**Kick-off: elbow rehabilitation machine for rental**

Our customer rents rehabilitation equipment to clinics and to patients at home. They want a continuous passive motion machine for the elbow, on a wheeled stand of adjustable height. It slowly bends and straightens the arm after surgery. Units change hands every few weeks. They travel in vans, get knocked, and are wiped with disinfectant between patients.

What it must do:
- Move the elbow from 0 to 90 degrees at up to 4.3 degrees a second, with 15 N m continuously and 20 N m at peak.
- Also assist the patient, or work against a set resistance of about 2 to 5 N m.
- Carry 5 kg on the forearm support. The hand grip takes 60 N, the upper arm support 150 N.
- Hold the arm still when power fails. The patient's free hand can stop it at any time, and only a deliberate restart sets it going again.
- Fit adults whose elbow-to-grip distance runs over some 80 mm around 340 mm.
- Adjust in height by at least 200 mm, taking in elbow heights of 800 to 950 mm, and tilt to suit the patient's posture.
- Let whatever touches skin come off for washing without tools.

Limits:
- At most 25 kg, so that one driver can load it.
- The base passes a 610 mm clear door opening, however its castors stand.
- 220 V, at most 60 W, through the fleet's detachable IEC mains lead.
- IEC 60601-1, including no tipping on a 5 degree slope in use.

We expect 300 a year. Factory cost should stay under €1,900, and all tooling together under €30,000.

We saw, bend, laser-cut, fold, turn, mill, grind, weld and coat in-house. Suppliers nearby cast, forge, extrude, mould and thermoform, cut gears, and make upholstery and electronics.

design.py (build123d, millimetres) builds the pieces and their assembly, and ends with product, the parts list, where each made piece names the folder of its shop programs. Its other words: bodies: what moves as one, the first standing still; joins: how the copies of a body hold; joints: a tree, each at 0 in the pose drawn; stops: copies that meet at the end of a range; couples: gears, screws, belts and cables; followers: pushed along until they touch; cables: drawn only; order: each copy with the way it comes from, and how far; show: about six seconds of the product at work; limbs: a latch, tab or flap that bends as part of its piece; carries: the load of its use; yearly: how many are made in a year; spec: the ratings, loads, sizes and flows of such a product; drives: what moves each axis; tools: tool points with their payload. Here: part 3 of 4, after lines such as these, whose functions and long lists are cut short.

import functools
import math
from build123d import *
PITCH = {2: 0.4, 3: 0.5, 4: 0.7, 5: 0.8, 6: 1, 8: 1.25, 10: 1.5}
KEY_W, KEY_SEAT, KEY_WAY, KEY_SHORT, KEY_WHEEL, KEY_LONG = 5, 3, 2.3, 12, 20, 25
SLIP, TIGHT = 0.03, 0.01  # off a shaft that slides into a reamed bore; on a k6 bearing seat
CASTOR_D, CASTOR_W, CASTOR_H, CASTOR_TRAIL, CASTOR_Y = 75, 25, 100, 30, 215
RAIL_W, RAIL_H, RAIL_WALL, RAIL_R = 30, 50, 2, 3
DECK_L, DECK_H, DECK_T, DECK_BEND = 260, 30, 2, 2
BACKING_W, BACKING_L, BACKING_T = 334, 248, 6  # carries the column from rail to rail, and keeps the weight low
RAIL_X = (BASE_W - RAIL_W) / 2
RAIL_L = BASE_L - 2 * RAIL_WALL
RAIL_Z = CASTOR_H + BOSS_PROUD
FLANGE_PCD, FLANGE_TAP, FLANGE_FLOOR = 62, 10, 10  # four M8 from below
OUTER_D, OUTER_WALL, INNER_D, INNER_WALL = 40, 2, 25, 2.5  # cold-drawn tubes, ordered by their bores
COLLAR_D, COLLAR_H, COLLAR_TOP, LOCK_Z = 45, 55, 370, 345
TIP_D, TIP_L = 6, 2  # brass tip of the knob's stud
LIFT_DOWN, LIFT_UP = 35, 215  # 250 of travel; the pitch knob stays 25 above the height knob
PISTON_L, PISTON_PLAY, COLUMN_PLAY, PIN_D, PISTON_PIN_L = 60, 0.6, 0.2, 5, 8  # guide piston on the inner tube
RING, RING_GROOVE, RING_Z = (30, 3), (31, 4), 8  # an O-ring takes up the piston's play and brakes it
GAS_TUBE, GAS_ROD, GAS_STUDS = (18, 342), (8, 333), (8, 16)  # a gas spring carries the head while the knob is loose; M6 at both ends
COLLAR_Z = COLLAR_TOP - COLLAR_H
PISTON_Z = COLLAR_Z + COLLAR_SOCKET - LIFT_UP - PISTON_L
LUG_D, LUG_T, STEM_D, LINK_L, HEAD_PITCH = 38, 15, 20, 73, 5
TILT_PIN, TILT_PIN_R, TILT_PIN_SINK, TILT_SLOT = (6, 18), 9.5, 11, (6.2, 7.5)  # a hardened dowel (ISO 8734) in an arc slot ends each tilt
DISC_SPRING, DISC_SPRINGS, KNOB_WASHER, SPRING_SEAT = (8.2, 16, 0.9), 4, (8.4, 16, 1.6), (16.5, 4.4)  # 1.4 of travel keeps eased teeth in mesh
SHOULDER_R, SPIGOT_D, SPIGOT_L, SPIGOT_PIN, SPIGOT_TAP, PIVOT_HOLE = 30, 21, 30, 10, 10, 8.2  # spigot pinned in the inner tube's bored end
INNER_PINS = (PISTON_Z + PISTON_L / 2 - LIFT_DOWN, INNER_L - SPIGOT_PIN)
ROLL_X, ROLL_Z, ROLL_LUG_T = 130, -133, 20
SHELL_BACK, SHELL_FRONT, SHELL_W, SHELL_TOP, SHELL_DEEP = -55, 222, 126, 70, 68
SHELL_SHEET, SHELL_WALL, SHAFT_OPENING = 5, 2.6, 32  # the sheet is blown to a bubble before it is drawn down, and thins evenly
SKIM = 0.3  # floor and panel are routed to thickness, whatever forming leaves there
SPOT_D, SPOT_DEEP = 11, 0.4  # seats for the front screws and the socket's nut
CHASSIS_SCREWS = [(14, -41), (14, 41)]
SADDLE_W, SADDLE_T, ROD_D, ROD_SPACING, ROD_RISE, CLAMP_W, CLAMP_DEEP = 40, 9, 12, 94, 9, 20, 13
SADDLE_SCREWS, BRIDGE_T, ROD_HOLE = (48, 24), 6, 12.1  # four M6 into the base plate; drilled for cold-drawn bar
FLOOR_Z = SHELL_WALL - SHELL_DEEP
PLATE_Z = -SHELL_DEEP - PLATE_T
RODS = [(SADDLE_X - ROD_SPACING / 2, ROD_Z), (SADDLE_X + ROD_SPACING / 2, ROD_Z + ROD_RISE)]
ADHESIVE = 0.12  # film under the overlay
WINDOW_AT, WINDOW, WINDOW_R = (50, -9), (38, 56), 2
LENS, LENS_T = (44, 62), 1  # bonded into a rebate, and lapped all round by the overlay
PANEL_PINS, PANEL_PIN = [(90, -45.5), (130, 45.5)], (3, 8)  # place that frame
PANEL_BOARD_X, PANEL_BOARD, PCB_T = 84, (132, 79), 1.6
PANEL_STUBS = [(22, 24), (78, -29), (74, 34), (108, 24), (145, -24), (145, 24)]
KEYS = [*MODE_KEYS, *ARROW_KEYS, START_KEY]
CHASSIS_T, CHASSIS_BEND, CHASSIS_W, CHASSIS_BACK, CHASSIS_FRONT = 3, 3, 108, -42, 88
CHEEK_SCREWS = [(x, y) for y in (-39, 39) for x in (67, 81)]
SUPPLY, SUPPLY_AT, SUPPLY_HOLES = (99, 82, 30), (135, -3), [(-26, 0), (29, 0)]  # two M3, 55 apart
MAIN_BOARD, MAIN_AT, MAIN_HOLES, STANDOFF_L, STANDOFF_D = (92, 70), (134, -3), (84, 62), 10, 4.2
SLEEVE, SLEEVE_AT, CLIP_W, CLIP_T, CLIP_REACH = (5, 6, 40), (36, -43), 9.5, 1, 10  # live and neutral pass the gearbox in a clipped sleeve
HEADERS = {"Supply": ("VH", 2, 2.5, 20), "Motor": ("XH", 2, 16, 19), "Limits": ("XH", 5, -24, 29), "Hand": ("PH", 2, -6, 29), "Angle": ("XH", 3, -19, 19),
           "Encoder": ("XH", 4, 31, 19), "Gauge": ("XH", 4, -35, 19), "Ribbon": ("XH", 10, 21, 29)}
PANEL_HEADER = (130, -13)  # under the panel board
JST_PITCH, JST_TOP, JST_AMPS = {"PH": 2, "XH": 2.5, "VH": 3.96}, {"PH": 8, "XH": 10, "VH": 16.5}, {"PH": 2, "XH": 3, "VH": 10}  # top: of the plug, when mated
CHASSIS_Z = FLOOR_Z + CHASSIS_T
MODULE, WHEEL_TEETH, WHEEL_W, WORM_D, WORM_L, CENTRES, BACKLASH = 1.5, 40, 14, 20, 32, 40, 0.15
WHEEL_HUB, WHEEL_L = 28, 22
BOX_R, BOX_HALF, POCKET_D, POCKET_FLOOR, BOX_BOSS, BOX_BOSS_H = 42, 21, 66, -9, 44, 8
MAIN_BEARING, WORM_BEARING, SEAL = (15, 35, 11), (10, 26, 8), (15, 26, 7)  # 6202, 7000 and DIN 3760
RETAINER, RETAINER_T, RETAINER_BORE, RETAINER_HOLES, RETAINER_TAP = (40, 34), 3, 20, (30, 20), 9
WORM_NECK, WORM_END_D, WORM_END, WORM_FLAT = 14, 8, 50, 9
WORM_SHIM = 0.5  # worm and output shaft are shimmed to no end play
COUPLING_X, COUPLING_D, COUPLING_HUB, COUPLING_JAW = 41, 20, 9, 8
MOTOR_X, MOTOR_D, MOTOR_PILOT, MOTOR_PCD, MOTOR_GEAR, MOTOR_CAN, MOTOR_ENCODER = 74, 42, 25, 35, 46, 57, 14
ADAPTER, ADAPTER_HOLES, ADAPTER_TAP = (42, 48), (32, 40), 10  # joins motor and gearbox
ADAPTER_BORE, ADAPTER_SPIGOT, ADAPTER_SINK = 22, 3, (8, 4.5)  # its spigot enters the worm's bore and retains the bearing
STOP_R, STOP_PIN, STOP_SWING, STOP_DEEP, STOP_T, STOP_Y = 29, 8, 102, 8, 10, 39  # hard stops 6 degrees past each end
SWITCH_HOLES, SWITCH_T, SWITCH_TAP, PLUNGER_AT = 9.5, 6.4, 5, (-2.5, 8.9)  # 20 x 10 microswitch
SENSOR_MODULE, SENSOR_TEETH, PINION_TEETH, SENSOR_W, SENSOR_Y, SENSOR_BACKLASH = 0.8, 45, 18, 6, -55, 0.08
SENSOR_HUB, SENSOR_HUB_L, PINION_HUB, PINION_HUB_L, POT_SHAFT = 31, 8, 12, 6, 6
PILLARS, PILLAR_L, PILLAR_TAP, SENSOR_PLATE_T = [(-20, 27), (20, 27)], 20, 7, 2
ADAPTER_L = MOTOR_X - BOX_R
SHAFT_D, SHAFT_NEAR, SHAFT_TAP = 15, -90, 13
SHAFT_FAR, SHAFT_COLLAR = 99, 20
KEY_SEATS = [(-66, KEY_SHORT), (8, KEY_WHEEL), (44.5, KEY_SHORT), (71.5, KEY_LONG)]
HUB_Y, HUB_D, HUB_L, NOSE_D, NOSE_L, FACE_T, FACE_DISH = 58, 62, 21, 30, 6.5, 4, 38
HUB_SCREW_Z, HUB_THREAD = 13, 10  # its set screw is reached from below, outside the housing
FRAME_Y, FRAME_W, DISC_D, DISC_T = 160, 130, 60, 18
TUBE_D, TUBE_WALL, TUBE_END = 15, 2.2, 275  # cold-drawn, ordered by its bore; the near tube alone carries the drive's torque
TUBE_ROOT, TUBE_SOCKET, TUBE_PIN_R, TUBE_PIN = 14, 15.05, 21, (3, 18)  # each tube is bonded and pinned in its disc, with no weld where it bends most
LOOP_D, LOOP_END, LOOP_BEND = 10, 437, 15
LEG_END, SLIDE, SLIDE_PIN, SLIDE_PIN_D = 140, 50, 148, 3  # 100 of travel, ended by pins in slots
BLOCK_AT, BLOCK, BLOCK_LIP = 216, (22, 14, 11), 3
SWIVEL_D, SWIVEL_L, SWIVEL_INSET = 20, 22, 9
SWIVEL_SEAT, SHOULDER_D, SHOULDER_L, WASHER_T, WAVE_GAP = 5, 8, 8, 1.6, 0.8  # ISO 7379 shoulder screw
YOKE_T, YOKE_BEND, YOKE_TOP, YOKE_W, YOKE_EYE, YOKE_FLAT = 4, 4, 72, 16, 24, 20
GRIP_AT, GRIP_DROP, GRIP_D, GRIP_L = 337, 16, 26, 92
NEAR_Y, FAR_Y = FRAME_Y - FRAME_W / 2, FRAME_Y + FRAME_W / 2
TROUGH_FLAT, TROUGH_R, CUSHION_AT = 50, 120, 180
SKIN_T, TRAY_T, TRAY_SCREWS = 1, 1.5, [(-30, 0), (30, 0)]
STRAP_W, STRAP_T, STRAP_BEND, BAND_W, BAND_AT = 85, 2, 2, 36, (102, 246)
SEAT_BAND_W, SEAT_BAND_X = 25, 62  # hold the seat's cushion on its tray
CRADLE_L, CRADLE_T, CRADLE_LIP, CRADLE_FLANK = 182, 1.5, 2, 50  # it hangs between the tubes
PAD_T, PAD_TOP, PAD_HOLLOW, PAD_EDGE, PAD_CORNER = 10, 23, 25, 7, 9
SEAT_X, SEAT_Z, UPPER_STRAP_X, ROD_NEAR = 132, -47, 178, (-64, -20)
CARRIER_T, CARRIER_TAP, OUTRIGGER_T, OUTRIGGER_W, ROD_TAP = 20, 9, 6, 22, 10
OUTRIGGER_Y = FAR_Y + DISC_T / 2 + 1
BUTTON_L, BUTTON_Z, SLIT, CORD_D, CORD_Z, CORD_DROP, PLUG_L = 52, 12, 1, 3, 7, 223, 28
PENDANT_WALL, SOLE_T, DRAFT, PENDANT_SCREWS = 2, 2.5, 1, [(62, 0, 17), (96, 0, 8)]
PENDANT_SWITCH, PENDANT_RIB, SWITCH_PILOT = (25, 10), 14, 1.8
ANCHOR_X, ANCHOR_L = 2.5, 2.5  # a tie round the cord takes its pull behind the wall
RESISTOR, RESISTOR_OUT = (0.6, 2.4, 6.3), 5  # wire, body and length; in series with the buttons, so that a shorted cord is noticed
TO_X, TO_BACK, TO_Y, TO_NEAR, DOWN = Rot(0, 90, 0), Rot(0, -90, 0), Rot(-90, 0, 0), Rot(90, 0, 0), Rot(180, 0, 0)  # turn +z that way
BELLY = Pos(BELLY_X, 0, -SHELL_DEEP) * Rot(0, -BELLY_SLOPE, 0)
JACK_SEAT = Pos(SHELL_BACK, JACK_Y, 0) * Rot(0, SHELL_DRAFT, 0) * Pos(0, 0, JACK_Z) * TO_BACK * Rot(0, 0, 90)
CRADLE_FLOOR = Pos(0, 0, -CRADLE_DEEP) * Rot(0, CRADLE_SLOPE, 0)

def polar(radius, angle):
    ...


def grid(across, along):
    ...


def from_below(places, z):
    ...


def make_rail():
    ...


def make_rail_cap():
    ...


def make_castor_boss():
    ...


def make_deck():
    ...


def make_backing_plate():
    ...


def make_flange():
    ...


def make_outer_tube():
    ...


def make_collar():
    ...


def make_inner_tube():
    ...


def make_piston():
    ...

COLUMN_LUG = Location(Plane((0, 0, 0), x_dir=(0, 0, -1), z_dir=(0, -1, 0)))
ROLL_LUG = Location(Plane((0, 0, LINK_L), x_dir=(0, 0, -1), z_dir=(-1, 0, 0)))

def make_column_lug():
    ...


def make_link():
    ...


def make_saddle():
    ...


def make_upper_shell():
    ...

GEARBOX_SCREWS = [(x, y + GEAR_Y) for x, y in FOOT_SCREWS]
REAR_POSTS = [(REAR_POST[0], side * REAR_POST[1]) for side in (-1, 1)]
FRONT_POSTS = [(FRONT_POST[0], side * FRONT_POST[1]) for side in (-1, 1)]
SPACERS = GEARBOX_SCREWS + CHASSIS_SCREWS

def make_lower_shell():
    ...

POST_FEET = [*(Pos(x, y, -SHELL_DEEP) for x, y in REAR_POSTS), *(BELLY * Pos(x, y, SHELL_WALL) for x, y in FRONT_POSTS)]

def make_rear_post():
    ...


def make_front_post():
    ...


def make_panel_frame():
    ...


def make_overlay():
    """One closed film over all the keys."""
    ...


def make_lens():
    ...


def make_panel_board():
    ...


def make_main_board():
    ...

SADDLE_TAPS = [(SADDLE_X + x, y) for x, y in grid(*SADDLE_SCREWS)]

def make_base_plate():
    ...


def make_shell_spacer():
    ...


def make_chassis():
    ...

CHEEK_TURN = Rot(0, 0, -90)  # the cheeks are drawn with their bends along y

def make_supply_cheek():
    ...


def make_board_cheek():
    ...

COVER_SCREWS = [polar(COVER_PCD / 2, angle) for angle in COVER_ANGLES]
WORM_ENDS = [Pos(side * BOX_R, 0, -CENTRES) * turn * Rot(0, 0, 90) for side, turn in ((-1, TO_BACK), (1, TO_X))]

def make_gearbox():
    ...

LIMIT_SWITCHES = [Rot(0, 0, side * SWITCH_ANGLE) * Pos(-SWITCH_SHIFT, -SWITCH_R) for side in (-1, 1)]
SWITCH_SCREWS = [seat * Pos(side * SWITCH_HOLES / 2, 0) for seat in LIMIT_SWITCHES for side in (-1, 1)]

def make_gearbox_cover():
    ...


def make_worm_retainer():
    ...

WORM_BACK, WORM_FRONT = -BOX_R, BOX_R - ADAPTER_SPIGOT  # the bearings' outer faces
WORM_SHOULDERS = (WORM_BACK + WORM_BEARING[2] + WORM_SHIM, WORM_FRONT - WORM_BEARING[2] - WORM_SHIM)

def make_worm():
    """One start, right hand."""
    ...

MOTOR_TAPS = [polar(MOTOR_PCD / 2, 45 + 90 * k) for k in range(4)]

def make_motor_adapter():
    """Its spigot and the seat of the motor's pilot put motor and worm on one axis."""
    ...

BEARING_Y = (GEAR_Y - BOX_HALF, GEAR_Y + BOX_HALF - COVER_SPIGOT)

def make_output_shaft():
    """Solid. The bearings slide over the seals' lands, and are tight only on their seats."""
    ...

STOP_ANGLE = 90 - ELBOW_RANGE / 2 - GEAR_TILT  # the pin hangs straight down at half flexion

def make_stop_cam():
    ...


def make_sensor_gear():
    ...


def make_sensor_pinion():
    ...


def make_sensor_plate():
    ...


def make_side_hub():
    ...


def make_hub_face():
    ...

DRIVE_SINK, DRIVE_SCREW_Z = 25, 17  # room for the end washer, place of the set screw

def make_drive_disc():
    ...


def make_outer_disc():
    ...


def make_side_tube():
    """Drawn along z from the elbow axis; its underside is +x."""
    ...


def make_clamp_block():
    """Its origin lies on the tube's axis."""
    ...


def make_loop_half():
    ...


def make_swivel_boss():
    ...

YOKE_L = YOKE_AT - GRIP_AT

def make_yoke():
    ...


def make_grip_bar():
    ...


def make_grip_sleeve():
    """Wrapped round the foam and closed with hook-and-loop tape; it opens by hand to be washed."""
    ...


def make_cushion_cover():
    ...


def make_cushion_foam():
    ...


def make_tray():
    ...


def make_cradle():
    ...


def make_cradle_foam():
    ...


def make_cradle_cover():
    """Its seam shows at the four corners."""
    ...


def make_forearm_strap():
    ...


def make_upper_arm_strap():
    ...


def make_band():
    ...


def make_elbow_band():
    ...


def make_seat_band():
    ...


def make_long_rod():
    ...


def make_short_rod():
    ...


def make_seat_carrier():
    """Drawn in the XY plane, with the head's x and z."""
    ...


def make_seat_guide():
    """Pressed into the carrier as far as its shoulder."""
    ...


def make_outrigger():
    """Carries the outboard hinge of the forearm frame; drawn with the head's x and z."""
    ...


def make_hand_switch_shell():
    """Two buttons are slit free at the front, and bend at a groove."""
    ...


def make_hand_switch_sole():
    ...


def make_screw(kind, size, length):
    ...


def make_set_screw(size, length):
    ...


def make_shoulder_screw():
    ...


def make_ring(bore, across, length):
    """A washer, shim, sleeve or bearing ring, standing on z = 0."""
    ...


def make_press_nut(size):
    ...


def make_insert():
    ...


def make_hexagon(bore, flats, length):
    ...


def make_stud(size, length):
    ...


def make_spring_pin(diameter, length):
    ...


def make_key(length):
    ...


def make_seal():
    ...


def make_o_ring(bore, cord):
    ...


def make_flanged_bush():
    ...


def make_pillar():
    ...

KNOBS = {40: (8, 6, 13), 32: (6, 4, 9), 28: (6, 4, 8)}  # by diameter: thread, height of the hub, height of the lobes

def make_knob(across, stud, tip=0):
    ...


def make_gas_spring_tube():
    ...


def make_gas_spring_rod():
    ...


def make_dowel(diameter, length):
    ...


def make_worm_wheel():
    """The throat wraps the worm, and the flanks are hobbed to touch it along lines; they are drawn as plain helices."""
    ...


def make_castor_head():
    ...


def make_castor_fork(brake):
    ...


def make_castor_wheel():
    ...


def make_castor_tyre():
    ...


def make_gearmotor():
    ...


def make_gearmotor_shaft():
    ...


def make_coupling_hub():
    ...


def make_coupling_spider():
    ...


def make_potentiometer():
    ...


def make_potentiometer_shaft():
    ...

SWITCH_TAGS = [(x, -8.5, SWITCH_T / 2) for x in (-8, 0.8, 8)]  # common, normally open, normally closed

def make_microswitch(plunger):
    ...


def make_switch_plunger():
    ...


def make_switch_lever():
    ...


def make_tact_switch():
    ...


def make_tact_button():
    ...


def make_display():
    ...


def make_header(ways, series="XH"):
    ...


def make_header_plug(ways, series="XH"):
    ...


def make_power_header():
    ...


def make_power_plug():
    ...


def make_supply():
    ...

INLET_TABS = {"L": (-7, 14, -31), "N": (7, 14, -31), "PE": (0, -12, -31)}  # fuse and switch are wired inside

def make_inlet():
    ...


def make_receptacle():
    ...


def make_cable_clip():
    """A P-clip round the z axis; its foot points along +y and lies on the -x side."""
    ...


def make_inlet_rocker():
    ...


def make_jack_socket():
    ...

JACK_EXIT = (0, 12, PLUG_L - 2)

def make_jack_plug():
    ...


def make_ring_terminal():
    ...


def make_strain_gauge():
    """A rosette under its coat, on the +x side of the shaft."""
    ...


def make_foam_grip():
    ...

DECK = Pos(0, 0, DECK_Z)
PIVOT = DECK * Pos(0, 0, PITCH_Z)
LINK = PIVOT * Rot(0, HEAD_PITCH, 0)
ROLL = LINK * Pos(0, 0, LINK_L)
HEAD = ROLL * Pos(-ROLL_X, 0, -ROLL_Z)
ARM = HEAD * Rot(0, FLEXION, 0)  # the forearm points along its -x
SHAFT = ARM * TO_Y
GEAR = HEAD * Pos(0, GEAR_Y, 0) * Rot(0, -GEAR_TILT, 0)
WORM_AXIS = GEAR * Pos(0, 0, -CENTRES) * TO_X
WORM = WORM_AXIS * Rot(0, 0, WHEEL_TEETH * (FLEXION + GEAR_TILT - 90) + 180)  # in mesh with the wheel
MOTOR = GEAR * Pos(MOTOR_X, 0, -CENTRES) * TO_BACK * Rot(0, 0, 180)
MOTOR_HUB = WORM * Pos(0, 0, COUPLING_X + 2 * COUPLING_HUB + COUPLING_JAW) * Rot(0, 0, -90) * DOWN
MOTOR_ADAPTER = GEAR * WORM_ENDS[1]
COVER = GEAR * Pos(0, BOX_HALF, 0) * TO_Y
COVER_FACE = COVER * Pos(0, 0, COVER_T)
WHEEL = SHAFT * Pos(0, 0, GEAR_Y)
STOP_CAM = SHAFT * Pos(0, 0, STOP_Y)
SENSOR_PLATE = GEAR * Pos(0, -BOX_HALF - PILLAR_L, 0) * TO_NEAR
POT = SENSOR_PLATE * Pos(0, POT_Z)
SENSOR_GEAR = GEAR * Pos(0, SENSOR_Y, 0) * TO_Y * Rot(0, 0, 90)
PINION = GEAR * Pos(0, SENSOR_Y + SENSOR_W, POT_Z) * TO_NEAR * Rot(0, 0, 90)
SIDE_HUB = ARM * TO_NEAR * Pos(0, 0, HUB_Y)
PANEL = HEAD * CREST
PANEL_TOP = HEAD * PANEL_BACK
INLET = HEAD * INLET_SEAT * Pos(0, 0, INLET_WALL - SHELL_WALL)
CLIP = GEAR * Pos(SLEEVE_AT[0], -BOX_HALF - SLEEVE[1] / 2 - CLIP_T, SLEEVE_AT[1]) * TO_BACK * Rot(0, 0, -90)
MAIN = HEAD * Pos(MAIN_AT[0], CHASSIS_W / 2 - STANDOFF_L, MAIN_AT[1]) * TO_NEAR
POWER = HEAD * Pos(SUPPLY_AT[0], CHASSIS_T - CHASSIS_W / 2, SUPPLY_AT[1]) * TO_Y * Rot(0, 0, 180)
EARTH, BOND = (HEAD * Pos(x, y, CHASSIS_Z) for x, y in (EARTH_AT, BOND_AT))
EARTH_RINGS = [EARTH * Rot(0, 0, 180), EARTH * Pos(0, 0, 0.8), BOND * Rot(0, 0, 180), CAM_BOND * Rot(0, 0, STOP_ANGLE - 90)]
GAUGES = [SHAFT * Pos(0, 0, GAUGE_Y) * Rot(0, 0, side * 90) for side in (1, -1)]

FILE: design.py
PLUGS = {name: MAIN * Pos(x, y, PCB_T) for name, (_, _, x, y) in HEADERS.items()}
PANEL_PLUG = PANEL_TOP * Pos(*PANEL_HEADER, -PCB_T) * DOWN
FRAME = ARM * Pos(0, FRAME_Y, 0)
SWIVEL = FRAME * Pos(SWIVEL_INSET - LOOP_END, 0, 0) * TO_X  # its z points back to the elbow
YOKE = SWIVEL * Pos(0, 0, WASHER_T + YOKE_T / 2) * Rot(0, 0, -90)
GRIP = YOKE * Pos(0, GRIP_DROP, YOKE_L) * TO_X
FOREARM_PAD = FRAME * Pos(-CUSHION_AT, 0, 0)
FOREARM_REST = FOREARM_PAD * CRADLE_FLOOR * Pos(0, 0, CRADLE_T + PAD_T)
SEAT = HEAD * Pos(SEAT_X, FRAME_Y, SEAT_Z)
ACROSS = Rot(0, 0, 90)
OUTRIGGER = HEAD * Pos(0, OUTRIGGER_Y + OUTRIGGER_T, 0) * TO_NEAR
ROD_ENDS = [HEAD * Pos(x, OUTRIGGER_Y, z) * TO_Y for x, z in RODS]
JACK = HEAD * JACK_SEAT
CORD_TOP = (JACK * Pos(JACK_EXIT)).position
PENDANT = Pos(CORD_TOP - Vector(15, 0, CORD_DROP)) * Rot(0, 0, -8) * TO_NEAR * Rot(0, 0, -90) * Pos(0, 0, -CORD_Z)
PENDANT_SWITCHES = [PENDANT * Pos(PENDANT_SWITCH[0], side * (PENDANT_RIB + SWITCH_T) / 2 + SWITCH_T / 2, PENDANT_SWITCH[1]) * TO_NEAR for side in (-1, 1)]
STOP_TAGS = [[(PENDANT.inverse() * switch * Pos(tag)).position + Vector(0, 0, 1) for tag in SWITCH_TAGS] for switch in PENDANT_SWITCHES]
STOP_SCREWS = [switch * face * Pos(side * SWITCH_HOLES / 2, 0) for switch, face in zip(PENDANT_SWITCHES, (Pos(0, 0, SWITCH_T), DOWN)) for side in (-1, 1)]
CASTORS = [Pos(x * RAIL_X, y * CASTOR_Y, CASTOR_H) * Rot(0, 0, -90) for y in (-1, 1) for x in (-1, 1)]

LOCK_STUD, PIVOT_STUD, ROLL_STUD, ROD_STUD, SEAT_STUD, SLIDE_STUD = 10, 30, 35, 10, 20, 12
HEIGHT_KNOB = DECK * Pos(0, -INNER_D / 2 - TIP_L - LOCK_STUD, LOCK_Z) * TO_NEAR
SPRING_SEATS = [PIVOT * Pos(0, SPRING_SEAT[1] - LUG_T, 0) * TO_NEAR, ROLL * Pos(SPRING_SEAT[1] - ROLL_LUG_T - 1, 0, 0) * TO_BACK]
SPRING_STACK = DISC_SPRINGS * DISC_SPRING[2]  # they face each other in pairs, and are drawn flat by the knob
PITCH_KNOB, ROLL_KNOB = (seat * Pos(0, 0, SPRING_STACK + KNOB_WASHER[2]) for seat in SPRING_SEATS)
TUBE_PINS = [ARM * Pos(-TUBE_PIN_R, y - TUBE_PIN[1] / 2, 0) * TO_Y for y in (NEAR_Y, FAR_Y)]
PISTON_PINS = [DECK * Pos(0, 0, LIFT_DOWN + INNER_PINS[0]) * turn * Pos(0, 0, GAS_TUBE[0] / 2 + 0.5) for turn in (TO_NEAR, TO_Y)]
ROD_KNOBS = [HEAD * Pos(x, 0, z - ROD_D / 2 - ROD_STUD) * DOWN for x, z in RODS]
SEAT_KNOB = HEAD * Pos(RODS[1][0], FRAME_Y, RODS[1][1] - ROD_D / 2 - SEAT_STUD) * DOWN
SLIDE_KNOB = ARM * Pos(-BLOCK_AT, NEAR_Y, -LOOP_D / 2 - SLIDE_STUD) * DOWN


def placed(piece, frame, places):
    """Copies of a piece at points or locations of a frame."""
    return [frame * (p if isinstance(p, Location) else Pos(*p)) * piece for p in places]


def set_screw(frame, height, turn, tip, size, length):
    """A set screw whose tip stands so far from the frame's z axis."""
    return frame * Pos(0, 0, height) * turn * Pos(0, 0, tip + length) * make_set_screw(size, length)


if __name__ == "__main__":
    ORIGIN, SHAFT_R = Location(), (SHAFT_D - SLIP) / 2
    in_keyway = lambda y: Pos(SHAFT_D / 2 - KEY_SEAT, 0, y) * TO_X
    assembly = Compound(children=[
        DECK * ACROSS * make_deck(),  # Deck-1
        DECK * Pos(0, 0, -DECK_T - BACKING_T) * make_backing_plate(),  # Backing plate-1
        *placed(make_rail(), ORIGIN, [(side * RAIL_X, 0, RAIL_Z + RAIL_H / 2) for side in (-1, 1)]),  # Rail
        *placed(make_rail_cap(), ORIGIN, [Pos(x * RAIL_X, y * RAIL_L / 2, RAIL_Z + RAIL_H / 2) * Rot(-90 * y, 0, 0) for y in (-1, 1) for x in (-1, 1)]),  # Rail cap
        *placed(make_castor_boss(), ORIGIN, CASTORS),  # Castor boss
        *placed(make_castor_head(), ORIGIN, CASTORS[:2]),  # Brake castor head
        *placed(make_castor_fork(True), ORIGIN, CASTORS[:2]),  # Brake castor fork
        *placed(make_castor_wheel(), ORIGIN, CASTORS[:2]),  # Brake castor wheel
        *placed(make_castor_tyre(), ORIGIN, CASTORS[:2]),  # Brake castor tyre
        *placed(make_castor_head(), ORIGIN, CASTORS[2:]),  # Castor head
        *placed(make_castor_fork(False), ORIGIN, CASTORS[2:]),  # Castor fork
        *placed(make_castor_wheel(), ORIGIN, CASTORS[2:]),  # Castor wheel
        *placed(make_castor_tyre(), ORIGIN, CASTORS[2:]),  # Castor tyre

        DECK * make_flange(),  # Flange-1
        *placed(make_screw("ISO4762", 8, 16), DECK, from_below([polar(FLANGE_PCD / 2, 45 + 90 * k) for k in range(4)], -DECK_T - BACKING_T)),  # Flange screw
        DECK * Pos(0, 0, FLANGE_FLOOR) * make_outer_tube(),  # Outer tube-1
        DECK * Pos(0, 0, COLLAR_Z) * make_collar(),  # Collar-1
        HEIGHT_KNOB * make_knob(40, LOCK_STUD, TIP_L),  # Height knob-1
        DECK * Pos(0, 0, LIFT_DOWN) * make_inner_tube(),  # Inner tube-1
        DECK * Pos(0, 0, PISTON_Z) * make_piston(),  # Piston-1
        DECK * Pos(0, 0, PISTON_Z + RING_Z) * make_o_ring(*RING),  # Piston ring-1
        *placed(make_spring_pin(PIN_D, PISTON_PIN_L), ORIGIN, PISTON_PINS),  # Piston pin
        PIVOT * make_column_lug(),  # Column lug-1
        DECK * Pos(0, -12, LIFT_DOWN + INNER_PINS[1]) * TO_Y * make_spring_pin(PIN_D, 24),  # Lug pin-1
        PIVOT * Pos(0, 0, -SHOULDER_R - SPIGOT_L) * make_gas_spring_tube(),  # Gas spring tube-1
        DECK * make_gas_spring_rod(),  # Gas spring rod-1
        DECK * Pos(0, 0, -DECK_T - BACKING_T) * DOWN * make_hexagon(6, 10, 5.2),  # Gas spring nut-1
        LINK * make_link(),  # Link-1
        *placed(make_dowel(*TILT_PIN), ORIGIN, [lug * Pos(-TILT_PIN_R, 0, -TILT_PIN_SINK) for lug in (PIVOT * COLUMN_LUG, LINK * ROLL_LUG)]),  # Tilt pin
        *placed(make_ring(*DISC_SPRING), ORIGIN, [seat * Pos(0, 0, k * DISC_SPRING[2]) for seat in SPRING_SEATS for k in range(DISC_SPRINGS)]),  # Disc spring
        *placed(make_ring(*KNOB_WASHER), ORIGIN, [seat * Pos(0, 0, SPRING_STACK) for seat in SPRING_SEATS]),  # Knob washer
        PITCH_KNOB * make_knob(40, PIVOT_STUD),  # Pitch knob-1
        ROLL * make_saddle(),  # Saddle-1
        ROLL_KNOB * make_knob(40, ROLL_STUD),  # Roll knob-1
        *placed(make_screw("ISO7380", 6, 12), HEAD, from_below(SADDLE_TAPS, PLATE_Z - BRIDGE_T)),  # Saddle screw

        HEAD * Pos(0, 0, PLATE_Z) * make_base_plate(),  # Base plate-1
        HEAD * make_lower_shell(),  # Lower shell-1
        *placed(make_shell_spacer(), HEAD * Pos(0, 0, -SHELL_DEEP), SPACERS),  # Shell spacer
        HEAD * Pos(0, 0, FLOOR_Z) * make_chassis(),  # Chassis-1
        HEAD * CHEEK_TURN * make_supply_cheek(),  # Supply cheek-1
        HEAD * CHEEK_TURN * make_board_cheek(),  # Board cheek-1
        *placed(make_screw("ISO7380", 4, 8), HEAD * Pos(0, 0, CHASSIS_Z + CHASSIS_T), CHEEK_SCREWS),  # Cheek screw
        *placed(make_screw("ISO7380", 5, 16), HEAD, from_below(CHASSIS_SCREWS, PLATE_Z)),  # Chassis screw
        *placed(make_press_nut(5), HEAD * Pos(0, 0, CHASSIS_Z), CHASSIS_SCREWS),  # Chassis nut
        *placed(make_press_nut(4), HEAD, from_below(CHEEK_SCREWS, FLOOR_Z)),  # Bracket nut
        INLET * make_inlet(),  # Mains inlet-1
        INLET * make_inlet_rocker(),  # Mains rocker-1
        *placed(make_receptacle(), INLET, INLET_TABS.values()),  # Mains receptacle
        CLIP * Pos(0, 0, -SLEEVE[2] / 2) * make_ring(*SLEEVE),  # Mains sleeve-1
        CLIP * make_cable_clip(),  # Mains clip-1
        CLIP * Pos(CLIP_T - SLEEVE[1] / 2, CLIP_REACH) * TO_X * make_screw("ISO7045", 3, 8),  # Clip screw-1
        *placed(make_stud(4, 12), ORIGIN, [stud * Pos(0, 0, -CHASSIS_T) for stud in (EARTH, BOND)]),  # Earth stud
        *placed(make_ring_terminal(), ORIGIN, EARTH_RINGS),  # Earth terminal
        *placed(make_ring(4.3, 8, 0.5), ORIGIN, [ring * Pos(0, 0, 0.8) for ring in EARTH_RINGS[1:]]),  # Earth lock washer
        *placed(make_hexagon(4, 7, 3.2), ORIGIN, [ring * Pos(0, 0, 1.3) for ring in EARTH_RINGS[1:3]]),  # Earth nut
        EARTH_RINGS[3] * Pos(0, 0, 1.3) * make_screw("ISO7380", 4, 8),  # Earth screw-1
        POWER * make_supply(),  # Power supply-1
        *placed(make_screw("ISO7045", 3, 6), POWER, from_below(SUPPLY_HOLES, -CHASSIS_T)),  # Supply screw
        *placed(make_ring(3, STANDOFF_D, STANDOFF_L), MAIN * Pos(0, 0, -STANDOFF_L), grid(*MAIN_HOLES)),  # Board standoff
        MAIN * make_main_board(),  # Main board-1
        *placed(make_screw("ISO7045", 3, 6), MAIN * Pos(0, 0, PCB_T), grid(*MAIN_HOLES)),  # Board screw
        PLUGS["Supply"] * make_power_header(),  # Power header-1
        PLUGS["Supply"] * make_power_plug(),  # Power plug-1
        PLUGS["Hand"] * make_header(2, "PH"),  # Signal header-1
        PLUGS["Hand"] * make_header_plug(2, "PH"),  # Signal plug-1
        PLUGS["Motor"] * make_header(2),  # Two way header-1
        PLUGS["Motor"] * make_header_plug(2),  # Two way plug-1
        PLUGS["Angle"] * make_header(3),  # Three way header-1
        PLUGS["Angle"] * make_header_plug(3),  # Three way plug-1
        *placed(make_header(4), ORIGIN, [PLUGS["Encoder"], PLUGS["Gauge"]]),  # Four way header
        *placed(make_header_plug(4), ORIGIN, [PLUGS["Encoder"], PLUGS["Gauge"]]),  # Four way plug
        PLUGS["Limits"] * make_header(5),  # Five way header-1
        PLUGS["Limits"] * make_header_plug(5),  # Five way plug-1
        *placed(make_header(10), ORIGIN, [PLUGS["Ribbon"], PANEL_PLUG]),  # Ribbon header
        *placed(make_header_plug(10), ORIGIN, [PLUGS["Ribbon"], PANEL_PLUG]),  # Ribbon plug

        GEAR * make_gearbox(),  # Gearbox-1
        *placed(make_screw("ISO7380", 6, 20), HEAD, from_below(GEARBOX_SCREWS, PLATE_Z)),  # Gearbox screw
        COVER * make_gearbox_cover(),  # Gearbox cover-1
        *placed(make_screw("ISO4762", 4, 20), COVER_FACE, COVER_SCREWS),  # Cover screw
        *placed(make_ring(21.8, *MAIN_BEARING[1:]), HEAD * TO_Y, [(0, 0, y) for y in BEARING_Y]),  # Shaft bearing outer
        *placed(make_ring(SHAFT_D, 21.4, MAIN_BEARING[2]), SHAFT, [(0, 0, y) for y in BEARING_Y]),  # Shaft bearing inner

        *placed(make_seal(), ORIGIN, [GEAR * Pos(0, -BOX_HALF - BOX_BOSS_H, 0) * TO_Y, COVER_FACE * DOWN]),  # Shaft seal
        SHAFT * make_output_shaft(),  # Output shaft-1
        *placed(make_key(KEY_SHORT), SHAFT, [in_keyway(y) for y, length in KEY_SEATS if length == KEY_SHORT]),  # Short key
        SHAFT * in_keyway(KEY_SEATS[3][0]) * make_key(KEY_LONG),  # Long key-1
        SHAFT * in_keyway(KEY_SEATS[1][0]) * make_key(KEY_WHEEL),  # Wheel key-1
        WHEEL * make_worm_wheel(),  # Worm wheel-1
        *placed(make_strain_gauge(), ORIGIN, GAUGES),  # Strain gauge
        WHEEL * Pos(0, 0, WHEEL_L - WHEEL_W / 2) * make_ring(SHAFT_D + 0.1, 21, 1),  # Shim-1
        WORM * make_worm(),  # Worm-1
        *placed(make_ring(16.5, *WORM_BEARING[1:]), WORM_AXIS, [(0, 0, WORM_BACK), (0, 0, WORM_FRONT - WORM_BEARING[2])]),  # Worm bearing outer
        *placed(make_ring(WORM_BEARING[0], 16.1, WORM_BEARING[2]), WORM, [(0, 0, WORM_BACK), (0, 0, WORM_FRONT - WORM_BEARING[2])]),  # Worm bearing inner
        *placed(make_ring(WORM_BEARING[0] + 0.1, 16, WORM_SHIM), WORM, [(0, 0, WORM_SHOULDERS[0] - WORM_SHIM), (0, 0, WORM_SHOULDERS[1])]),  # Worm shim
        GEAR * WORM_ENDS[0] * make_worm_retainer(),  # Worm retainer-1
        *placed(make_screw("ISO7380", 4, 10), GEAR * WORM_ENDS[0] * Pos(0, 0, RETAINER_T), grid(*RETAINER_HOLES)),  # Retainer screw
        *placed(make_coupling_hub(), ORIGIN, [WORM * Pos(0, 0, COUPLING_X), MOTOR_HUB]),  # Coupling hub
        WORM * Pos(0, 0, COUPLING_X) * make_coupling_spider(),  # Coupling spider-1
        *[set_screw(hub, COUPLING_HUB / 2, TO_X, WORM_END_D / 2 - 1, 4, 6) for hub in (WORM * Pos(0, 0, COUPLING_X), MOTOR_HUB)],  # Coupling screw
        MOTOR * make_gearmotor(),  # Gearmotor-1
        WORM * Pos(0, 0, MOTOR_X) * Rot(0, 0, -90) * DOWN * make_gearmotor_shaft(),  # Gearmotor shaft-1
        MOTOR_ADAPTER * make_motor_adapter(),  # Motor adapter-1
        *placed(make_screw("ISO4762", 4, 35), MOTOR_ADAPTER, from_below(MOTOR_TAPS, ADAPTER_SINK[1])),  # Motor screw
        *placed(make_screw("ISO4762", 4, 40), MOTOR_ADAPTER * Pos(0, 0, ADAPTER_L), grid(*ADAPTER_HOLES)),  # Adapter screw

        STOP_CAM * make_stop_cam(),  # Stop cam-1
        STOP_CAM * Pos(*polar(STOP_R, STOP_ANGLE), 2 - STOP_DEEP) * make_spring_pin(STOP_PIN, 16),  # Stop pin-1
        set_screw(STOP_CAM, STOP_T / 2, TO_NEAR, SHAFT_R, 4, 6),  # Cam screw-1
        *placed(make_microswitch(False), COVER_FACE, LIMIT_SWITCHES),  # Limit switch
        *placed(make_switch_lever(), COVER_FACE, LIMIT_SWITCHES),  # Limit switch lever
        *placed(make_screw("ISO7045", 2, 10), COVER_FACE * Pos(0, 0, SWITCH_T), SWITCH_SCREWS),  # Switch screw
        *placed(make_pillar(), SENSOR_PLATE * Pos(0, 0, -PILLAR_L), PILLARS),  # Sensor pillar
        SENSOR_PLATE * make_sensor_plate(),  # Sensor plate-1
        *placed(make_screw("ISO7045", 3, 6), SENSOR_PLATE * Pos(0, 0, SENSOR_PLATE_T), PILLARS),  # Sensor screw
        POT * make_potentiometer(),  # Potentiometer-1
        POT * Rot(0, 0, 90) * make_potentiometer_shaft(),  # Potentiometer shaft-1
        POT * Pos(0, 0, SENSOR_PLATE_T) * make_hexagon(7, 10, 2.5),  # Potentiometer nut-1
        SENSOR_GEAR * make_sensor_gear(),  # Sensor gear-1
        set_screw(SENSOR_GEAR, SENSOR_W + SENSOR_HUB_L / 2, TO_X, SHAFT_R, 4, 8),  # Sensor gear screw-1
        PINION * make_sensor_pinion(),  # Sensor pinion-1
        set_screw(PINION, SENSOR_W + PINION_HUB_L / 2, TO_X, 1.5, 3, 5),  # Pinion screw-1
        SIDE_HUB * make_side_hub(),  # Side hub-1
        set_screw(SIDE_HUB, HUB_SCREW_Z, TO_NEAR, SHAFT_R, 5, 8),  # Hub screw-1
        SIDE_HUB * Pos(0, 0, HUB_L) * make_hub_face(),  # Hub face-1

        HEAD * make_upper_shell(),  # Upper shell-1
        *placed(make_rear_post(), HEAD, POST_FEET[:2]),  # Rear post
        *placed(make_front_post(), HEAD, POST_FEET[2:]),  # Front post
        *placed(make_insert(), HEAD, [foot * DOWN for foot in POST_FEET]),  # Post insert
        *placed(make_screw("ISO7380", 4, 16), HEAD, from_below(REAR_POSTS, PLATE_Z)),  # Rear post screw
        *placed(make_screw("ISO7380", 4, 10), HEAD * BELLY, from_below(FRONT_POSTS, SPOT_DEEP)),  # Front post screw
        PANEL * Pos(0, 0, ADHESIVE - SKIM) * make_overlay(),  # Overlay-1
        PANEL * Pos(*WINDOW_AT, -SKIM - LENS_T) * make_lens(),  # Lens-1
        PANEL_TOP * make_panel_frame(),  # Panel frame-1
        *placed(make_spring_pin(*PANEL_PIN), PANEL_TOP, PANEL_PINS),  # Panel pin
        PANEL_TOP * Pos(0, 0, -PCB_T) * make_panel_board(),  # Panel board-1
        *placed(make_tact_switch(), PANEL_TOP, KEYS),  # Key switch
        *placed(make_tact_button(), PANEL_TOP, KEYS),  # Key switch button
        PANEL_TOP * Pos(*WINDOW_AT) * make_display(),  # Display-1
        *placed(make_screw("TAPPING", 2.9, 6.5), PANEL_TOP, from_below(PANEL_STUBS, -PCB_T)),  # Panel screw
        JACK * make_jack_socket(),  # Jack socket-1
        JACK * Pos(0, 0, -SPOT_DEEP) * make_hexagon(6, 8, 1.8),  # Jack nut-1
        JACK * make_jack_plug(),  # Jack plug-1

        SHAFT * Pos(0, 0, HUB_Y) * make_drive_disc(),  # Drive disc-1
        set_screw(SHAFT, HUB_Y + DRIVE_SCREW_Z, TO_Y, SHAFT_R, 5, 6),  # Disc screw-1
        SHAFT * Pos(0, 0, SHAFT_FAR) * make_ring(8.4, 24, 2),  # End washer-1
        SHAFT * Pos(0, 0, SHAFT_FAR + 2) * make_screw("ISO7380", 8, 12),  # End screw-1
        SHAFT * Pos(0, 0, FAR_Y - DISC_T / 2) * make_outer_disc(),  # Outer disc-1
        *placed(make_side_tube(), ARM, [Pos(0, y, 0) * TO_BACK * Rot(0, 0, 180) for y in (NEAR_Y, FAR_Y)]),  # Side tube
        *placed(make_spring_pin(*TUBE_PIN), ORIGIN, TUBE_PINS),  # Tube pin
        ARM * Pos(-BLOCK_AT, NEAR_Y, 0) * make_clamp_block(),  # Clamp block-1
        SLIDE_KNOB * make_knob(32, SLIDE_STUD),  # Slide knob-1
        *placed(make_loop_half(), FRAME, [DOWN, ORIGIN]),  # Loop half
        *placed(make_spring_pin(SLIDE_PIN_D, 12), ARM, [(-SLIDE_PIN, y, -TUBE_D / 2) for y in (NEAR_Y, FAR_Y)]),  # Slide pin
        SWIVEL * DOWN * make_swivel_boss(),  # Swivel boss-1
        *placed(make_ring(8.4, 16, WASHER_T), SWIVEL, [(0, 0, 0), (0, 0, WASHER_T + YOKE_T)]),  # Swivel washer
        SWIVEL * Pos(0, 0, SHOULDER_L - WAVE_GAP + 0.15) * make_ring(8.4, 16, 0.5),  # Wave washer-1
        *placed(make_shoulder_screw(), ORIGIN, [SWIVEL, SHAFT * Pos(0, 0, FAR_Y + DISC_T / 2)]),  # Shoulder screw
        YOKE * make_yoke(),  # Yoke-1
        GRIP * make_grip_bar(),  # Grip bar-1
        GRIP * make_foam_grip(),  # Foam grip-1
        GRIP * make_grip_sleeve(),  # Grip sleeve-1
        *placed(make_screw("ISO7380", 5, 12), GRIP, [Pos(0, 0, GRIP_L / 2 + YOKE_T), Pos(0, 0, -GRIP_L / 2 - YOKE_T) * DOWN]),  # Grip screw
        FOREARM_PAD * make_cradle(),  # Cradle-1
        FOREARM_PAD * make_cradle_foam(),  # Cradle foam-1
        FOREARM_PAD * make_cradle_cover(),  # Cradle cover-1
        FOREARM_REST * ACROSS * make_forearm_strap(),  # Forearm strap-1
        FRAME * Pos(-BAND_AT[0], 0) * ACROSS * make_elbow_band(),  # Elbow band-1
        FRAME * Pos(-BAND_AT[1], 0) * ACROSS * make_band(),  # Band-1

        ROD_ENDS[0] * make_long_rod(),  # Long rod-1
        ROD_ENDS[1] * make_short_rod(),  # Short rod-1
        *placed(make_knob(28, ROD_STUD), ORIGIN, ROD_KNOBS),  # Rod knob
        HEAD * Pos(0, FRAME_Y, 0) * TO_NEAR * make_seat_carrier(),  # Seat carrier-1
        HEAD * Pos(RODS[0][0], FRAME_Y, RODS[0][1]) * TO_NEAR * make_seat_guide(),  # Seat guide-1
        SEAT_KNOB * make_knob(32, SEAT_STUD),  # Seat knob-1
        SEAT * make_tray(),  # Tray-1
        SEAT * make_cushion_foam(),  # Cushion foam-1
        SEAT * make_cushion_cover(),  # Cushion cover-1
        *placed(make_seat_band(), SEAT, [(side * SEAT_BAND_X, 0) for side in (-1, 1)]),  # Seat band
        *placed(make_screw("ISO7380", 4, 8), SEAT * Pos(0, 0, TRAY_T), TRAY_SCREWS),  # Tray screw
        SEAT * Pos(UPPER_STRAP_X - SEAT_X, 0) * ACROSS * make_upper_arm_strap(),  # Upper arm strap-1
        OUTRIGGER * make_outrigger(),  # Outrigger-1
        OUTRIGGER * Pos(0, 0, OUTRIGGER_T) * make_flanged_bush(),  # Outrigger bush-1
        *placed(make_screw("ISO7380", 5, 12), OUTRIGGER, from_below(RODS, 0)),  # Rod screw

        PENDANT * make_hand_switch_sole(),  # Hand switch sole-1
        PENDANT * make_hand_switch_shell(),  # Hand switch shell-1
        PENDANT * Pos(ANCHOR_X, 0, CORD_Z) * TO_X * make_ring(CORD_D, CORD_D + 3, ANCHOR_L),  # Cord anchor-1
        *placed(make_microswitch(True), ORIGIN, PENDANT_SWITCHES),  # Stop switch
        *placed(make_switch_plunger(), ORIGIN, PENDANT_SWITCHES),  # Stop switch plunger
        *placed(make_screw("TAPPING", 2.2, 13), ORIGIN, STOP_SCREWS),  # Stop switch screw
        PENDANT * Pos(STOP_TAGS[0][2].X + RESISTOR_OUT, -RESISTOR[2] / 2, STOP_TAGS[0][2].Z) * TO_Y * make_ring(*RESISTOR),  # Line resistor-1
        *placed(make_screw("TAPPING", 2.9, 9.5), PENDANT, [Pos(x, y, z - SOLE_T) * DOWN for x, y, z in PENDANT_SCREWS]),  # Hand switch screw
    ])


# ======== The product


def at(frame, x=0, y=0, z=0):
    return list((frame * Pos(x, y, z)).position)


def way(frame, x=0, y=0, z=1):
    return list((frame * Pos(x, y, z)).position - frame.position)


def copies(name, count=1, first=1):
    return [f"{name}-{k}" for k in range(first, first + count)]


def each(count, *names):
    return [copy for name in names for copy in copies(name, count)]


def one_each(*names):
    return each(1, *names)


def thread(male, size, start, end, pitch=None):
    return {"male": male, "d": size, "pitch": pitch or PITCH[size], "from": list(start), "to": list(end)}


def taps(size, depth, *places):
    """Threads that run down from each location."""
    return [thread(False, size, at(place), at(place, z=-depth)) for place in places]


def made(name, material, finish, **more):
    return {name: {"folder": name.lower().replace(" ", "_"), "material": material, "finish": finish, **more}}


def bought(name, label, material=None, finish=None, grams=None, **more):
    given = {"material": material, "finish": finish, "grams": grams}
    return {name: {"bought": label, **{key: value for key, value in given.items() if value}, **more}}


def castor(name, label):
    return (bought(f"{name} head", label, "zinc steel", "zinc steel", 63, threads=[thread(True, 10, (0, 0, 0), (0, 0, 25))])
            | bought(f"{name} fork", label, "zinc steel", "zinc steel", 156)
            | bought(f"{name} wheel", label, "PP", "black plastic", 45)
            | bought(f"{name} tyre", label, "rubber", "grey rubber", 56))


def knob(name, across, length, extra=""):
    size = KNOBS[across][0]
    grams = round(across ** 3 / 3500 + size ** 2 * (length + 10) / 170)
    return bought(name, f"lobed knob {across}, M{size}x{length} stud{extra}", "steel stud in a moulded grip", "black plastic", grams,
                  threads=[thread(True, size, (0, 0, 0), (0, 0, -length))])


def spring_pin(name, diameter, length):
    return bought(name, f"slotted spring pin ISO 8752 {diameter} x {length}", "spring steel", POLISHED, round(diameter ** 2 * length / 260, 1))


def connector(name, ways, series="XH"):
    rating, bulk = f"{ways} way, {JST_AMPS[series]} A", ways * (JST_PITCH[series] / JST_PITCH["XH"]) ** 3
    return (bought(f"{name} header", f"JST {series} header, {rating}", "PA6", "white plastic", round(0.12 * bulk, 2))
            | bought(f"{name} plug", f"JST {series} plug, {rating}", "PA6", "white plastic", round(0.1 * bulk, 2)))


STEEL, STAINLESS, ACETAL, SHELL = "mild steel S235", "stainless steel 304", "acetal (POM)", "ABS V0"
ALUMINIUM, SHEET_ALUMINIUM = "aluminium 6061-T6", "aluminium 5052-H32"
COATED = "polyurethane-coated fabric"
POLISHED, POWDER, ZINC = "stainless steel", "white paint", "zinc steel"
MOTOR_NAME = "planetary gear motor 42 mm, 24 V 15 W, 100:1, 30 rpm, 2 N m, with Hall encoder"
INLET_NAME = "IEC appliance inlet with switch and fuse, C14, 10 A, snap-in for a wall of 2"
GAS_NAME = "gas spring 8/18, stroke 300, 80 N, threaded ends M6"
POT_NAME = "conductive plastic potentiometer 16 mm, 10k linear, D shaft 20, M7"
LIMIT_NAME = "roller lever limit switch 20 x 10, changeover, 5 A"
JACK_NAME = "two-pole panel socket for a 3.5 mm jack, long bush"
TACT_NAME = "tactile key switch 6 x 6, 9 high, surface mount, 3.5 N"
STOP_NAME = "plunger microswitch 20 x 10, changeover, 5 A, 4 N"
COUPLING_NAME = "jaw coupling 20 x 26, bores 8, 5 N m"
THRUST_NAME = "angular contact ball bearing 7000 2RS, 10 x 26 x 8"

PIECES = {name: entry for piece in [
    # Base and column
    made("Deck", STEEL, POWDER), made("Backing plate", STEEL, POWDER),
    made("Rail", STEEL, POWDER), made("Rail cap", STEEL, POWDER), made("Castor boss", STEEL, POWDER),
    castor("Brake castor", "swivel castor 75 x 25, stem M10 x 25, brake, 60 kg"), castor("Castor", "swivel castor 75 x 25, stem M10 x 25, 60 kg"),
    made("Flange", STAINLESS, POLISHED), bought("Flange screw", "ISO4762 M8x16"),
    made("Outer tube", STAINLESS, POLISHED), made("Collar", "brass C360", "nickel"), knob("Height knob", 40, LOCK_STUD, " with brass tip"),
    bought("Gas spring tube", GAS_NAME, STEEL, "black paint", 200, threads=[thread(True, 6, (0, 0, 0), (0, 0, GAS_STUDS[0]))]),
    bought("Gas spring rod", GAS_NAME, "steel C35", "chrome", 140, threads=[thread(True, 6, (0, 0, 0), (0, 0, -GAS_STUDS[1]))]),
    bought("Gas spring nut", "ISO4032 M6"),
    made("Inner tube", STAINLESS, POLISHED), made("Piston", ACETAL, "black plastic"),
    spring_pin("Piston pin", PIN_D, PISTON_PIN_L), spring_pin("Lug pin", PIN_D, 24), bought("Piston ring", "ORING 30x3"),
    made("Column lug", STAINLESS, POLISHED), made("Link", STAINLESS, POLISHED), made("Saddle", STAINLESS, POLISHED),
    knob("Pitch knob", 40, PIVOT_STUD), knob("Roll knob", 40, ROLL_STUD), bought("Saddle screw", "ISO7380 M6x12"),
    bought("Tilt pin", "hardened dowel pin 6 m6 x 18, steel, ISO 8734", "hardened steel, 60 HRC", "ground steel", 4), bought("Knob washer", "ISO7089 M8"),
    bought("Disc spring", "conical spring washer 16 x 8.2 x 0.9, 1.25 free, 1300 N when flat", "spring steel 51CrV4", "blackened steel", 1.05),

    # Chassis and electrics
    made("Base plate", STEEL, POWDER), made("Lower shell", SHELL, "white plastic"), made("Shell spacer", ALUMINIUM, "aluminium"),
    *[made(name, SHEET_ALUMINIUM, "aluminium") for name in ("Chassis", "Supply cheek", "Board cheek")],
    bought("Chassis screw", "ISO7380 M5x16"), bought("Chassis nut", "CLINCH M5"),
    bought("Cheek screw", "ISO7380 M4x8"), bought("Bracket nut", "CLINCH M4"),
    bought("Mains inlet", INLET_NAME, "PA6", "black plastic", 27), bought("Mains rocker", INLET_NAME, "PC", "black plastic", 1.5),
    bought("Earth stud", "STUD M4x12"), bought("Earth terminal", "crimp ring terminal M4, 0.5-1.5 mm2", "copper", "tin", 0.6),
    bought("Earth lock washer", "toothed lock washer M4, DIN 6798", "spring steel", ZINC, 0.1), bought("Earth nut", "ISO4032 M4"),
    bought("Earth screw", "ISO7380 M4x8"), bought("Mains receptacle", "fully insulated push-on receptacle 4.8 x 0.8, 10 A", "PA6", "red plastic", 0.7),
    bought("Mains sleeve", "insulating sleeve 5 x 6 x 40, 4 kV", "silicone", "black rubber", 0.5),
    bought("Mains clip", "nylon P-clip 6 x 9.5, for M3", "PA6", "white plastic", 0.5), bought("Clip screw", "ISO7045 M3x8"),
    bought("Power supply", "enclosed medical power supply 24 V 60 W, 2.5 A, 99 x 82 x 30", "aluminium", "aluminium", 230,
           threads=taps(3, 4, *from_below(SUPPLY_HOLES, 0))),
    bought("Supply screw", "ISO7045 M3x6"),
    made("Main board", "FR4", "green plastic"), bought("Board standoff", "STANDOFF M3x10"), bought("Board screw", "ISO7045 M3x6"),
    connector("Power", 2, "VH"), connector("Signal", 2, "PH"),
    connector("Two way", 2), connector("Three way", 3), connector("Four way", 4), connector("Five way", 5), connector("Ribbon", 10),

    # Elbow drive; the gearbox is packed with grease
    made("Gearbox", ALUMINIUM, "aluminium"), bought("Gearbox screw", "ISO7380 M6x20"),
    made("Gearbox cover", ALUMINIUM, "aluminium"), bought("Cover screw", "ISO4762 M4x20"),
    bought("Shaft bearing outer", "BEARING 6202"), bought("Shaft bearing inner", "BEARING 6202"),
    bought("Shaft seal", "rotary shaft seal 15 x 26 x 7, type A, nbr", "rubber", "black rubber", 5.5),
    made("Output shaft", STAINLESS, POLISHED),
    bought("Short key", "parallel key DIN6885 A 5 x 5 x 12, steel C45", "steel C45", "bright steel", 2.1),
    bought("Long key", "parallel key DIN6885 A 5 x 5 x 25, steel C45", "steel C45", "bright steel", 4.7),
    bought("Wheel key", "parallel key DIN6885 A 5 x 5 x 20, steel C45", "steel C45", "bright steel", 3.7),
    bought("Worm wheel", "throated worm wheel, module 1.5, 40 teeth, 40 centres, one start right hand, bore 15 H7 with keyway", "phosphor bronze", "bronze", 355),
    bought("Strain gauge", "foil shear rosette, half bridge, 1000 ohm", "PET", "orange plastic", 0.05),
    bought("Shim", "shim ring 15 x 21 x 1, steel, DIN 988", "steel", "bright steel", 1.3),
    made("Worm", "case-hardening steel 16MnCr5", "bright steel"),
    bought("Worm bearing outer", THRUST_NAME, "bearing steel 100Cr6", "bright steel", 13),
    bought("Worm bearing inner", THRUST_NAME, "bearing steel 100Cr6", "bright steel", 6),
    bought("Worm shim", "shim ring 10 x 16 x 0.5, steel, DIN 988", "steel", "bright steel", 0.5),
    made("Worm retainer", STAINLESS, POLISHED), bought("Retainer screw", "ISO7380 M4x10"),
    bought("Coupling hub", COUPLING_NAME, "aluminium", "aluminium", 8, threads=taps(4, 6, Pos(COUPLING_D / 2, 0, COUPLING_HUB / 2) * TO_X)),
    bought("Coupling spider", COUPLING_NAME, "TPU", "red plastic", 1.5), bought("Coupling screw", "ISO4026 M4x6"),
    bought("Gearmotor", MOTOR_NAME, "steel", "grey zinc steel", 590, threads=taps(4, 8, *[Pos(*tap) for tap in MOTOR_TAPS])),
    bought("Gearmotor shaft", MOTOR_NAME, "steel C45", "bright steel", 11),
    made("Motor adapter", ALUMINIUM, "aluminium"), bought("Motor screw", "ISO4762 M4x35"), bought("Adapter screw", "ISO4762 M4x40"),

    # Stops and angle sensor
    made("Stop cam", "alloy steel 42CrMo4", ZINC), spring_pin("Stop pin", STOP_PIN, 16), bought("Cam screw", "ISO4026 M4x6"),
    bought("Limit switch", LIMIT_NAME, "PBT", "black plastic", 1.6), bought("Limit switch lever", LIMIT_NAME, "stainless spring steel 301", POLISHED, 0.25),
    bought("Switch screw", "ISO7045 M2x10"),
    bought("Sensor pillar", "brass pillar M3 x 20, male and female", "brass", "brass", 4.3,
           threads=[thread(True, 3, (0, 0, 0), (0, 0, -6)), *taps(3, 7, Pos(0, 0, PILLAR_L))]),
    made("Sensor plate", STAINLESS, POLISHED), bought("Sensor screw", "ISO7045 M3x6"),
    bought("Potentiometer", POT_NAME, "zinc steel", ZINC, 6.5, threads=[thread(True, 7, (0, 0, 1), (0, 0, 7), 0.75)]),
    bought("Potentiometer shaft", POT_NAME, "aluminium", "aluminium", 1.6),
    bought("Potentiometer nut", "panel nut M7 x 0.75", "brass", "nickel", 0.8, threads=[thread(False, 7, (0, 0, 0), (0, 0, 2.5), 0.75)]),
    made("Sensor gear", ACETAL, "white plastic"), bought("Sensor gear screw", "ISO4026 M4x8"),
    made("Sensor pinion", "brass C360", "brass"), bought("Pinion screw", "ISO4026 M3x5"),
    made("Side hub", ALUMINIUM, "aluminium"), bought("Hub screw", "ISO4026 M5x8"), made("Hub face", "ABS", "black plastic"),

    # Lid and panel
    made("Upper shell", SHELL, "white plastic"), made("Rear post", "ABS", "white plastic"), made("Front post", "ABS", "white plastic"),
    bought("Post insert", "INSERT M4x8"), bought("Rear post screw", "ISO7380 M4x16"), bought("Front post screw", "ISO7380 M4x10"),
    made("Overlay", "PET", "#5fbf8f plastic"), made("Lens", "acrylic", "#15201c plastic"), spring_pin("Panel pin", *PANEL_PIN),
    made("Panel frame", "ABS", "white plastic"), made("Panel board", "FR4", "green plastic"), bought("Panel screw", "TAPPING 2.9x6.5"),
    bought("Key switch", TACT_NAME, "PA6", "black plastic", 0.25), bought("Key switch button", TACT_NAME, "POM", "grey plastic", 0.04),
    bought("Display", "graphic LCD module 128 x 64 with backlight, 5 V", "glass", "#15201c plastic", 32),
    bought("Jack socket", JACK_NAME, "PA6", "black plastic", 2, threads=[thread(True, 6, (0, 0, -SHELL_WALL), (0, 0, 5 - SHELL_WALL), 0.5)]),
    bought("Jack nut", "panel nut M6 x 0.5", "brass", "nickel", 0.4, threads=[thread(False, 6, (0, 0, 0), (0, 0, 1.8), 0.5)]),
    bought("Jack plug", "angled jack plug 3.5 mm, mono", "PVC", "black plastic", 5),

    # Forearm frame
    made("Drive disc", ALUMINIUM, "aluminium"), bought("Disc screw", "ISO4026 M5x6"),
    bought("End washer", "large washer M8, ISO 7093", STAINLESS, POLISHED, 6.3), bought("End screw", "ISO7380 M8x12"),
    made("Outer disc", ALUMINIUM, "aluminium"), made("Side tube", STAINLESS, POLISHED), spring_pin("Tube pin", *TUBE_PIN),
    made("Clamp block", STAINLESS, POLISHED), knob("Slide knob", 32, SLIDE_STUD),
    made("Loop half", STAINLESS, POLISHED), spring_pin("Slide pin", SLIDE_PIN_D, 12), made("Swivel boss", STAINLESS, POLISHED),
    bought("Swivel washer", "NYLON M8"), bought("Wave washer", "DIN137 M8"),
    bought("Shoulder screw", "shoulder screw 8 x 8, M6, ISO 7379, 12.9", "alloy steel", ZINC, 11, threads=[thread(True, 6, (0, 0, 0), (0, 0, -11))]),
    made("Yoke", STAINLESS, POLISHED), made("Grip bar", ALUMINIUM, "aluminium"), bought("Grip screw", "ISO7380 M5x12"),
    bought("Foam grip", "foam grip tube 26 x 91 for a 14 mm bar", "foam", "black foam", 6),
    made("Grip sleeve", COATED, "#1a1a1c plastic"),
    made("Tray", STAINLESS, POLISHED), made("Cushion foam", "foam", "grey foam"), made("Cushion cover", COATED, "#1a1a1c plastic"),
    made("Cradle", STAINLESS, POLISHED), made("Cradle foam", "foam", "grey foam"), made("Cradle cover", COATED, "#1a1a1c plastic"),
    *[made(name, "fabric", "black fabric") for name in ("Forearm strap", "Band", "Elbow band", "Seat band", "Upper arm strap")],

    # Upper arm seat
    made("Long rod", STAINLESS, POLISHED), made("Short rod", STAINLESS, POLISHED), knob("Rod knob", 28, ROD_STUD),
    made("Seat carrier", ALUMINIUM, "aluminium"), made("Seat guide", ACETAL, "black plastic"), knob("Seat knob", 32, SEAT_STUD), bought("Tray screw", "ISO7380 M4x8"),
    made("Outrigger", ALUMINIUM, "aluminium"), bought("Rod screw", "ISO7380 M5x12"),
    bought("Outrigger bush", "flanged composite bush 8 x 10 x 7.5, flange 15", "steel with PTFE lining", "tin", 2.3),

    # Hand switch
    made("Hand switch sole", "ABS", "white plastic"), made("Hand switch shell", "ABS", "white plastic"), bought("Hand switch screw", "TAPPING 2.9x9.5"),
    bought("Stop switch", STOP_NAME, "PBT", "black plastic", 1.6), bought("Stop switch plunger", STOP_NAME, "POM", "red plastic", 0.02),
    bought("Stop switch screw", "TAPPING 2.2x13"), bought("Cord anchor", "cable tie 2.5 mm, drawn tight", "PA6", "white plastic", 0.05),
    bought("Line resistor", "metal film resistor 6.8 ohm, 0.25 W, axial", "ceramic", "#7fa8c8 plastic", 0.2),
] for name, entry in piece.items()}

CASTOR_COPIES = [(name, k) for name in ("Brake castor", "Castor") for k in (1, 2)]
HEADER_COPIES = [*one_each("Power header", "Signal header", "Two way header", "Three way header"), *copies("Four way header", 2),
                 *one_each("Five way header", "Ribbon header")]
PLUG_COPIES = [name.replace("header", "plug") for name in HEADER_COPIES]
POST_COPIES = [*copies("Rear post", 2), *copies("Front post", 2)]
BRACKET_NUTS = copies("Bracket nut", len(CHEEK_SCREWS))
KNOB_SPRINGS = [[*copies("Disc spring", DISC_SPRINGS, k * DISC_SPRINGS + 1), f"Knob washer-{k + 1}"] for k in (0, 1)]

BODIES = {
    "base": one_each("Deck"),
    **{f"castor {n}": [f"{name} fork-{k}"] for n, (name, k) in enumerate(CASTOR_COPIES, 1)},
    **{f"wheel {n}": [f"{name} wheel-{k}", f"{name} tyre-{k}"] for n, (name, k) in enumerate(CASTOR_COPIES, 1)},
    "height knob": ["Height knob-1"],
    "column": [*one_each("Inner tube", "Piston", "Piston ring", "Column lug", "Lug pin", "Tilt pin", "Gas spring tube"), *copies("Piston pin", 2)],
    "pitch knob": ["Pitch knob-1"],
    "link": ["Link-1", "Tilt pin-2", *KNOB_SPRINGS[0]],
    "roll knob": ["Roll knob-1"],
    "head": [
        *one_each("Saddle", "Base plate", "Lower shell", "Upper shell", "Chassis", "Supply cheek", "Board cheek", "Power supply", "Main board"),
        *one_each("Mains inlet", "Mains rocker", "Mains sleeve", "Mains clip", "Clip screw"),
        *one_each("Gearbox", "Gearbox cover", "Worm retainer", "Gearmotor", "Motor adapter", "Sensor plate", "Potentiometer", "Potentiometer nut"),
        *one_each("Overlay", "Lens", "Panel frame", "Panel board", "Display", "Jack socket", "Jack nut", "Jack plug"),
        *one_each("Long rod", "Short rod", "Outrigger", "Outrigger bush"),
        *each(2, "Chassis screw", "Chassis nut", "Supply screw", "Earth stud", "Earth lock washer", "Earth nut", "Rear post screw", "Front post screw"),
        *each(2, "Shaft bearing outer", "Shaft seal", "Worm bearing outer", "Panel pin"),
        *each(2, "Limit switch", "Sensor pillar", "Sensor screw", "Ribbon header", "Ribbon plug", "Rod screw"),
        *each(2, "Rod knob"),
        *each(3, "Earth terminal", "Mains receptacle"),
        *each(4, "Saddle screw", "Cheek screw", "Board standoff", "Board screw", "Gearbox screw", "Switch screw", "Post insert"),
        *each(4, "Retainer screw", "Motor screw", "Adapter screw"),
        *copies("Panel screw", len(PANEL_STUBS)), *copies("Key switch", len(KEYS)),
        *copies("Shell spacer", len(SPACERS)), *copies("Cover screw", len(COVER_SCREWS)),
        *HEADER_COPIES[:-1], *PLUG_COPIES[:-1], *POST_COPIES, *BRACKET_NUTS, *KNOB_SPRINGS[1]],
    **{f"key {k}": [button] for k, button in enumerate(copies("Key switch button", len(KEYS)), 1)},
    "seat": [*one_each("Seat carrier", "Seat guide", "Tray", "Cushion foam", "Cushion cover", "Upper arm strap"), *each(2, "Tray screw", "Seat band")],
    "seat knob": ["Seat knob-1"],
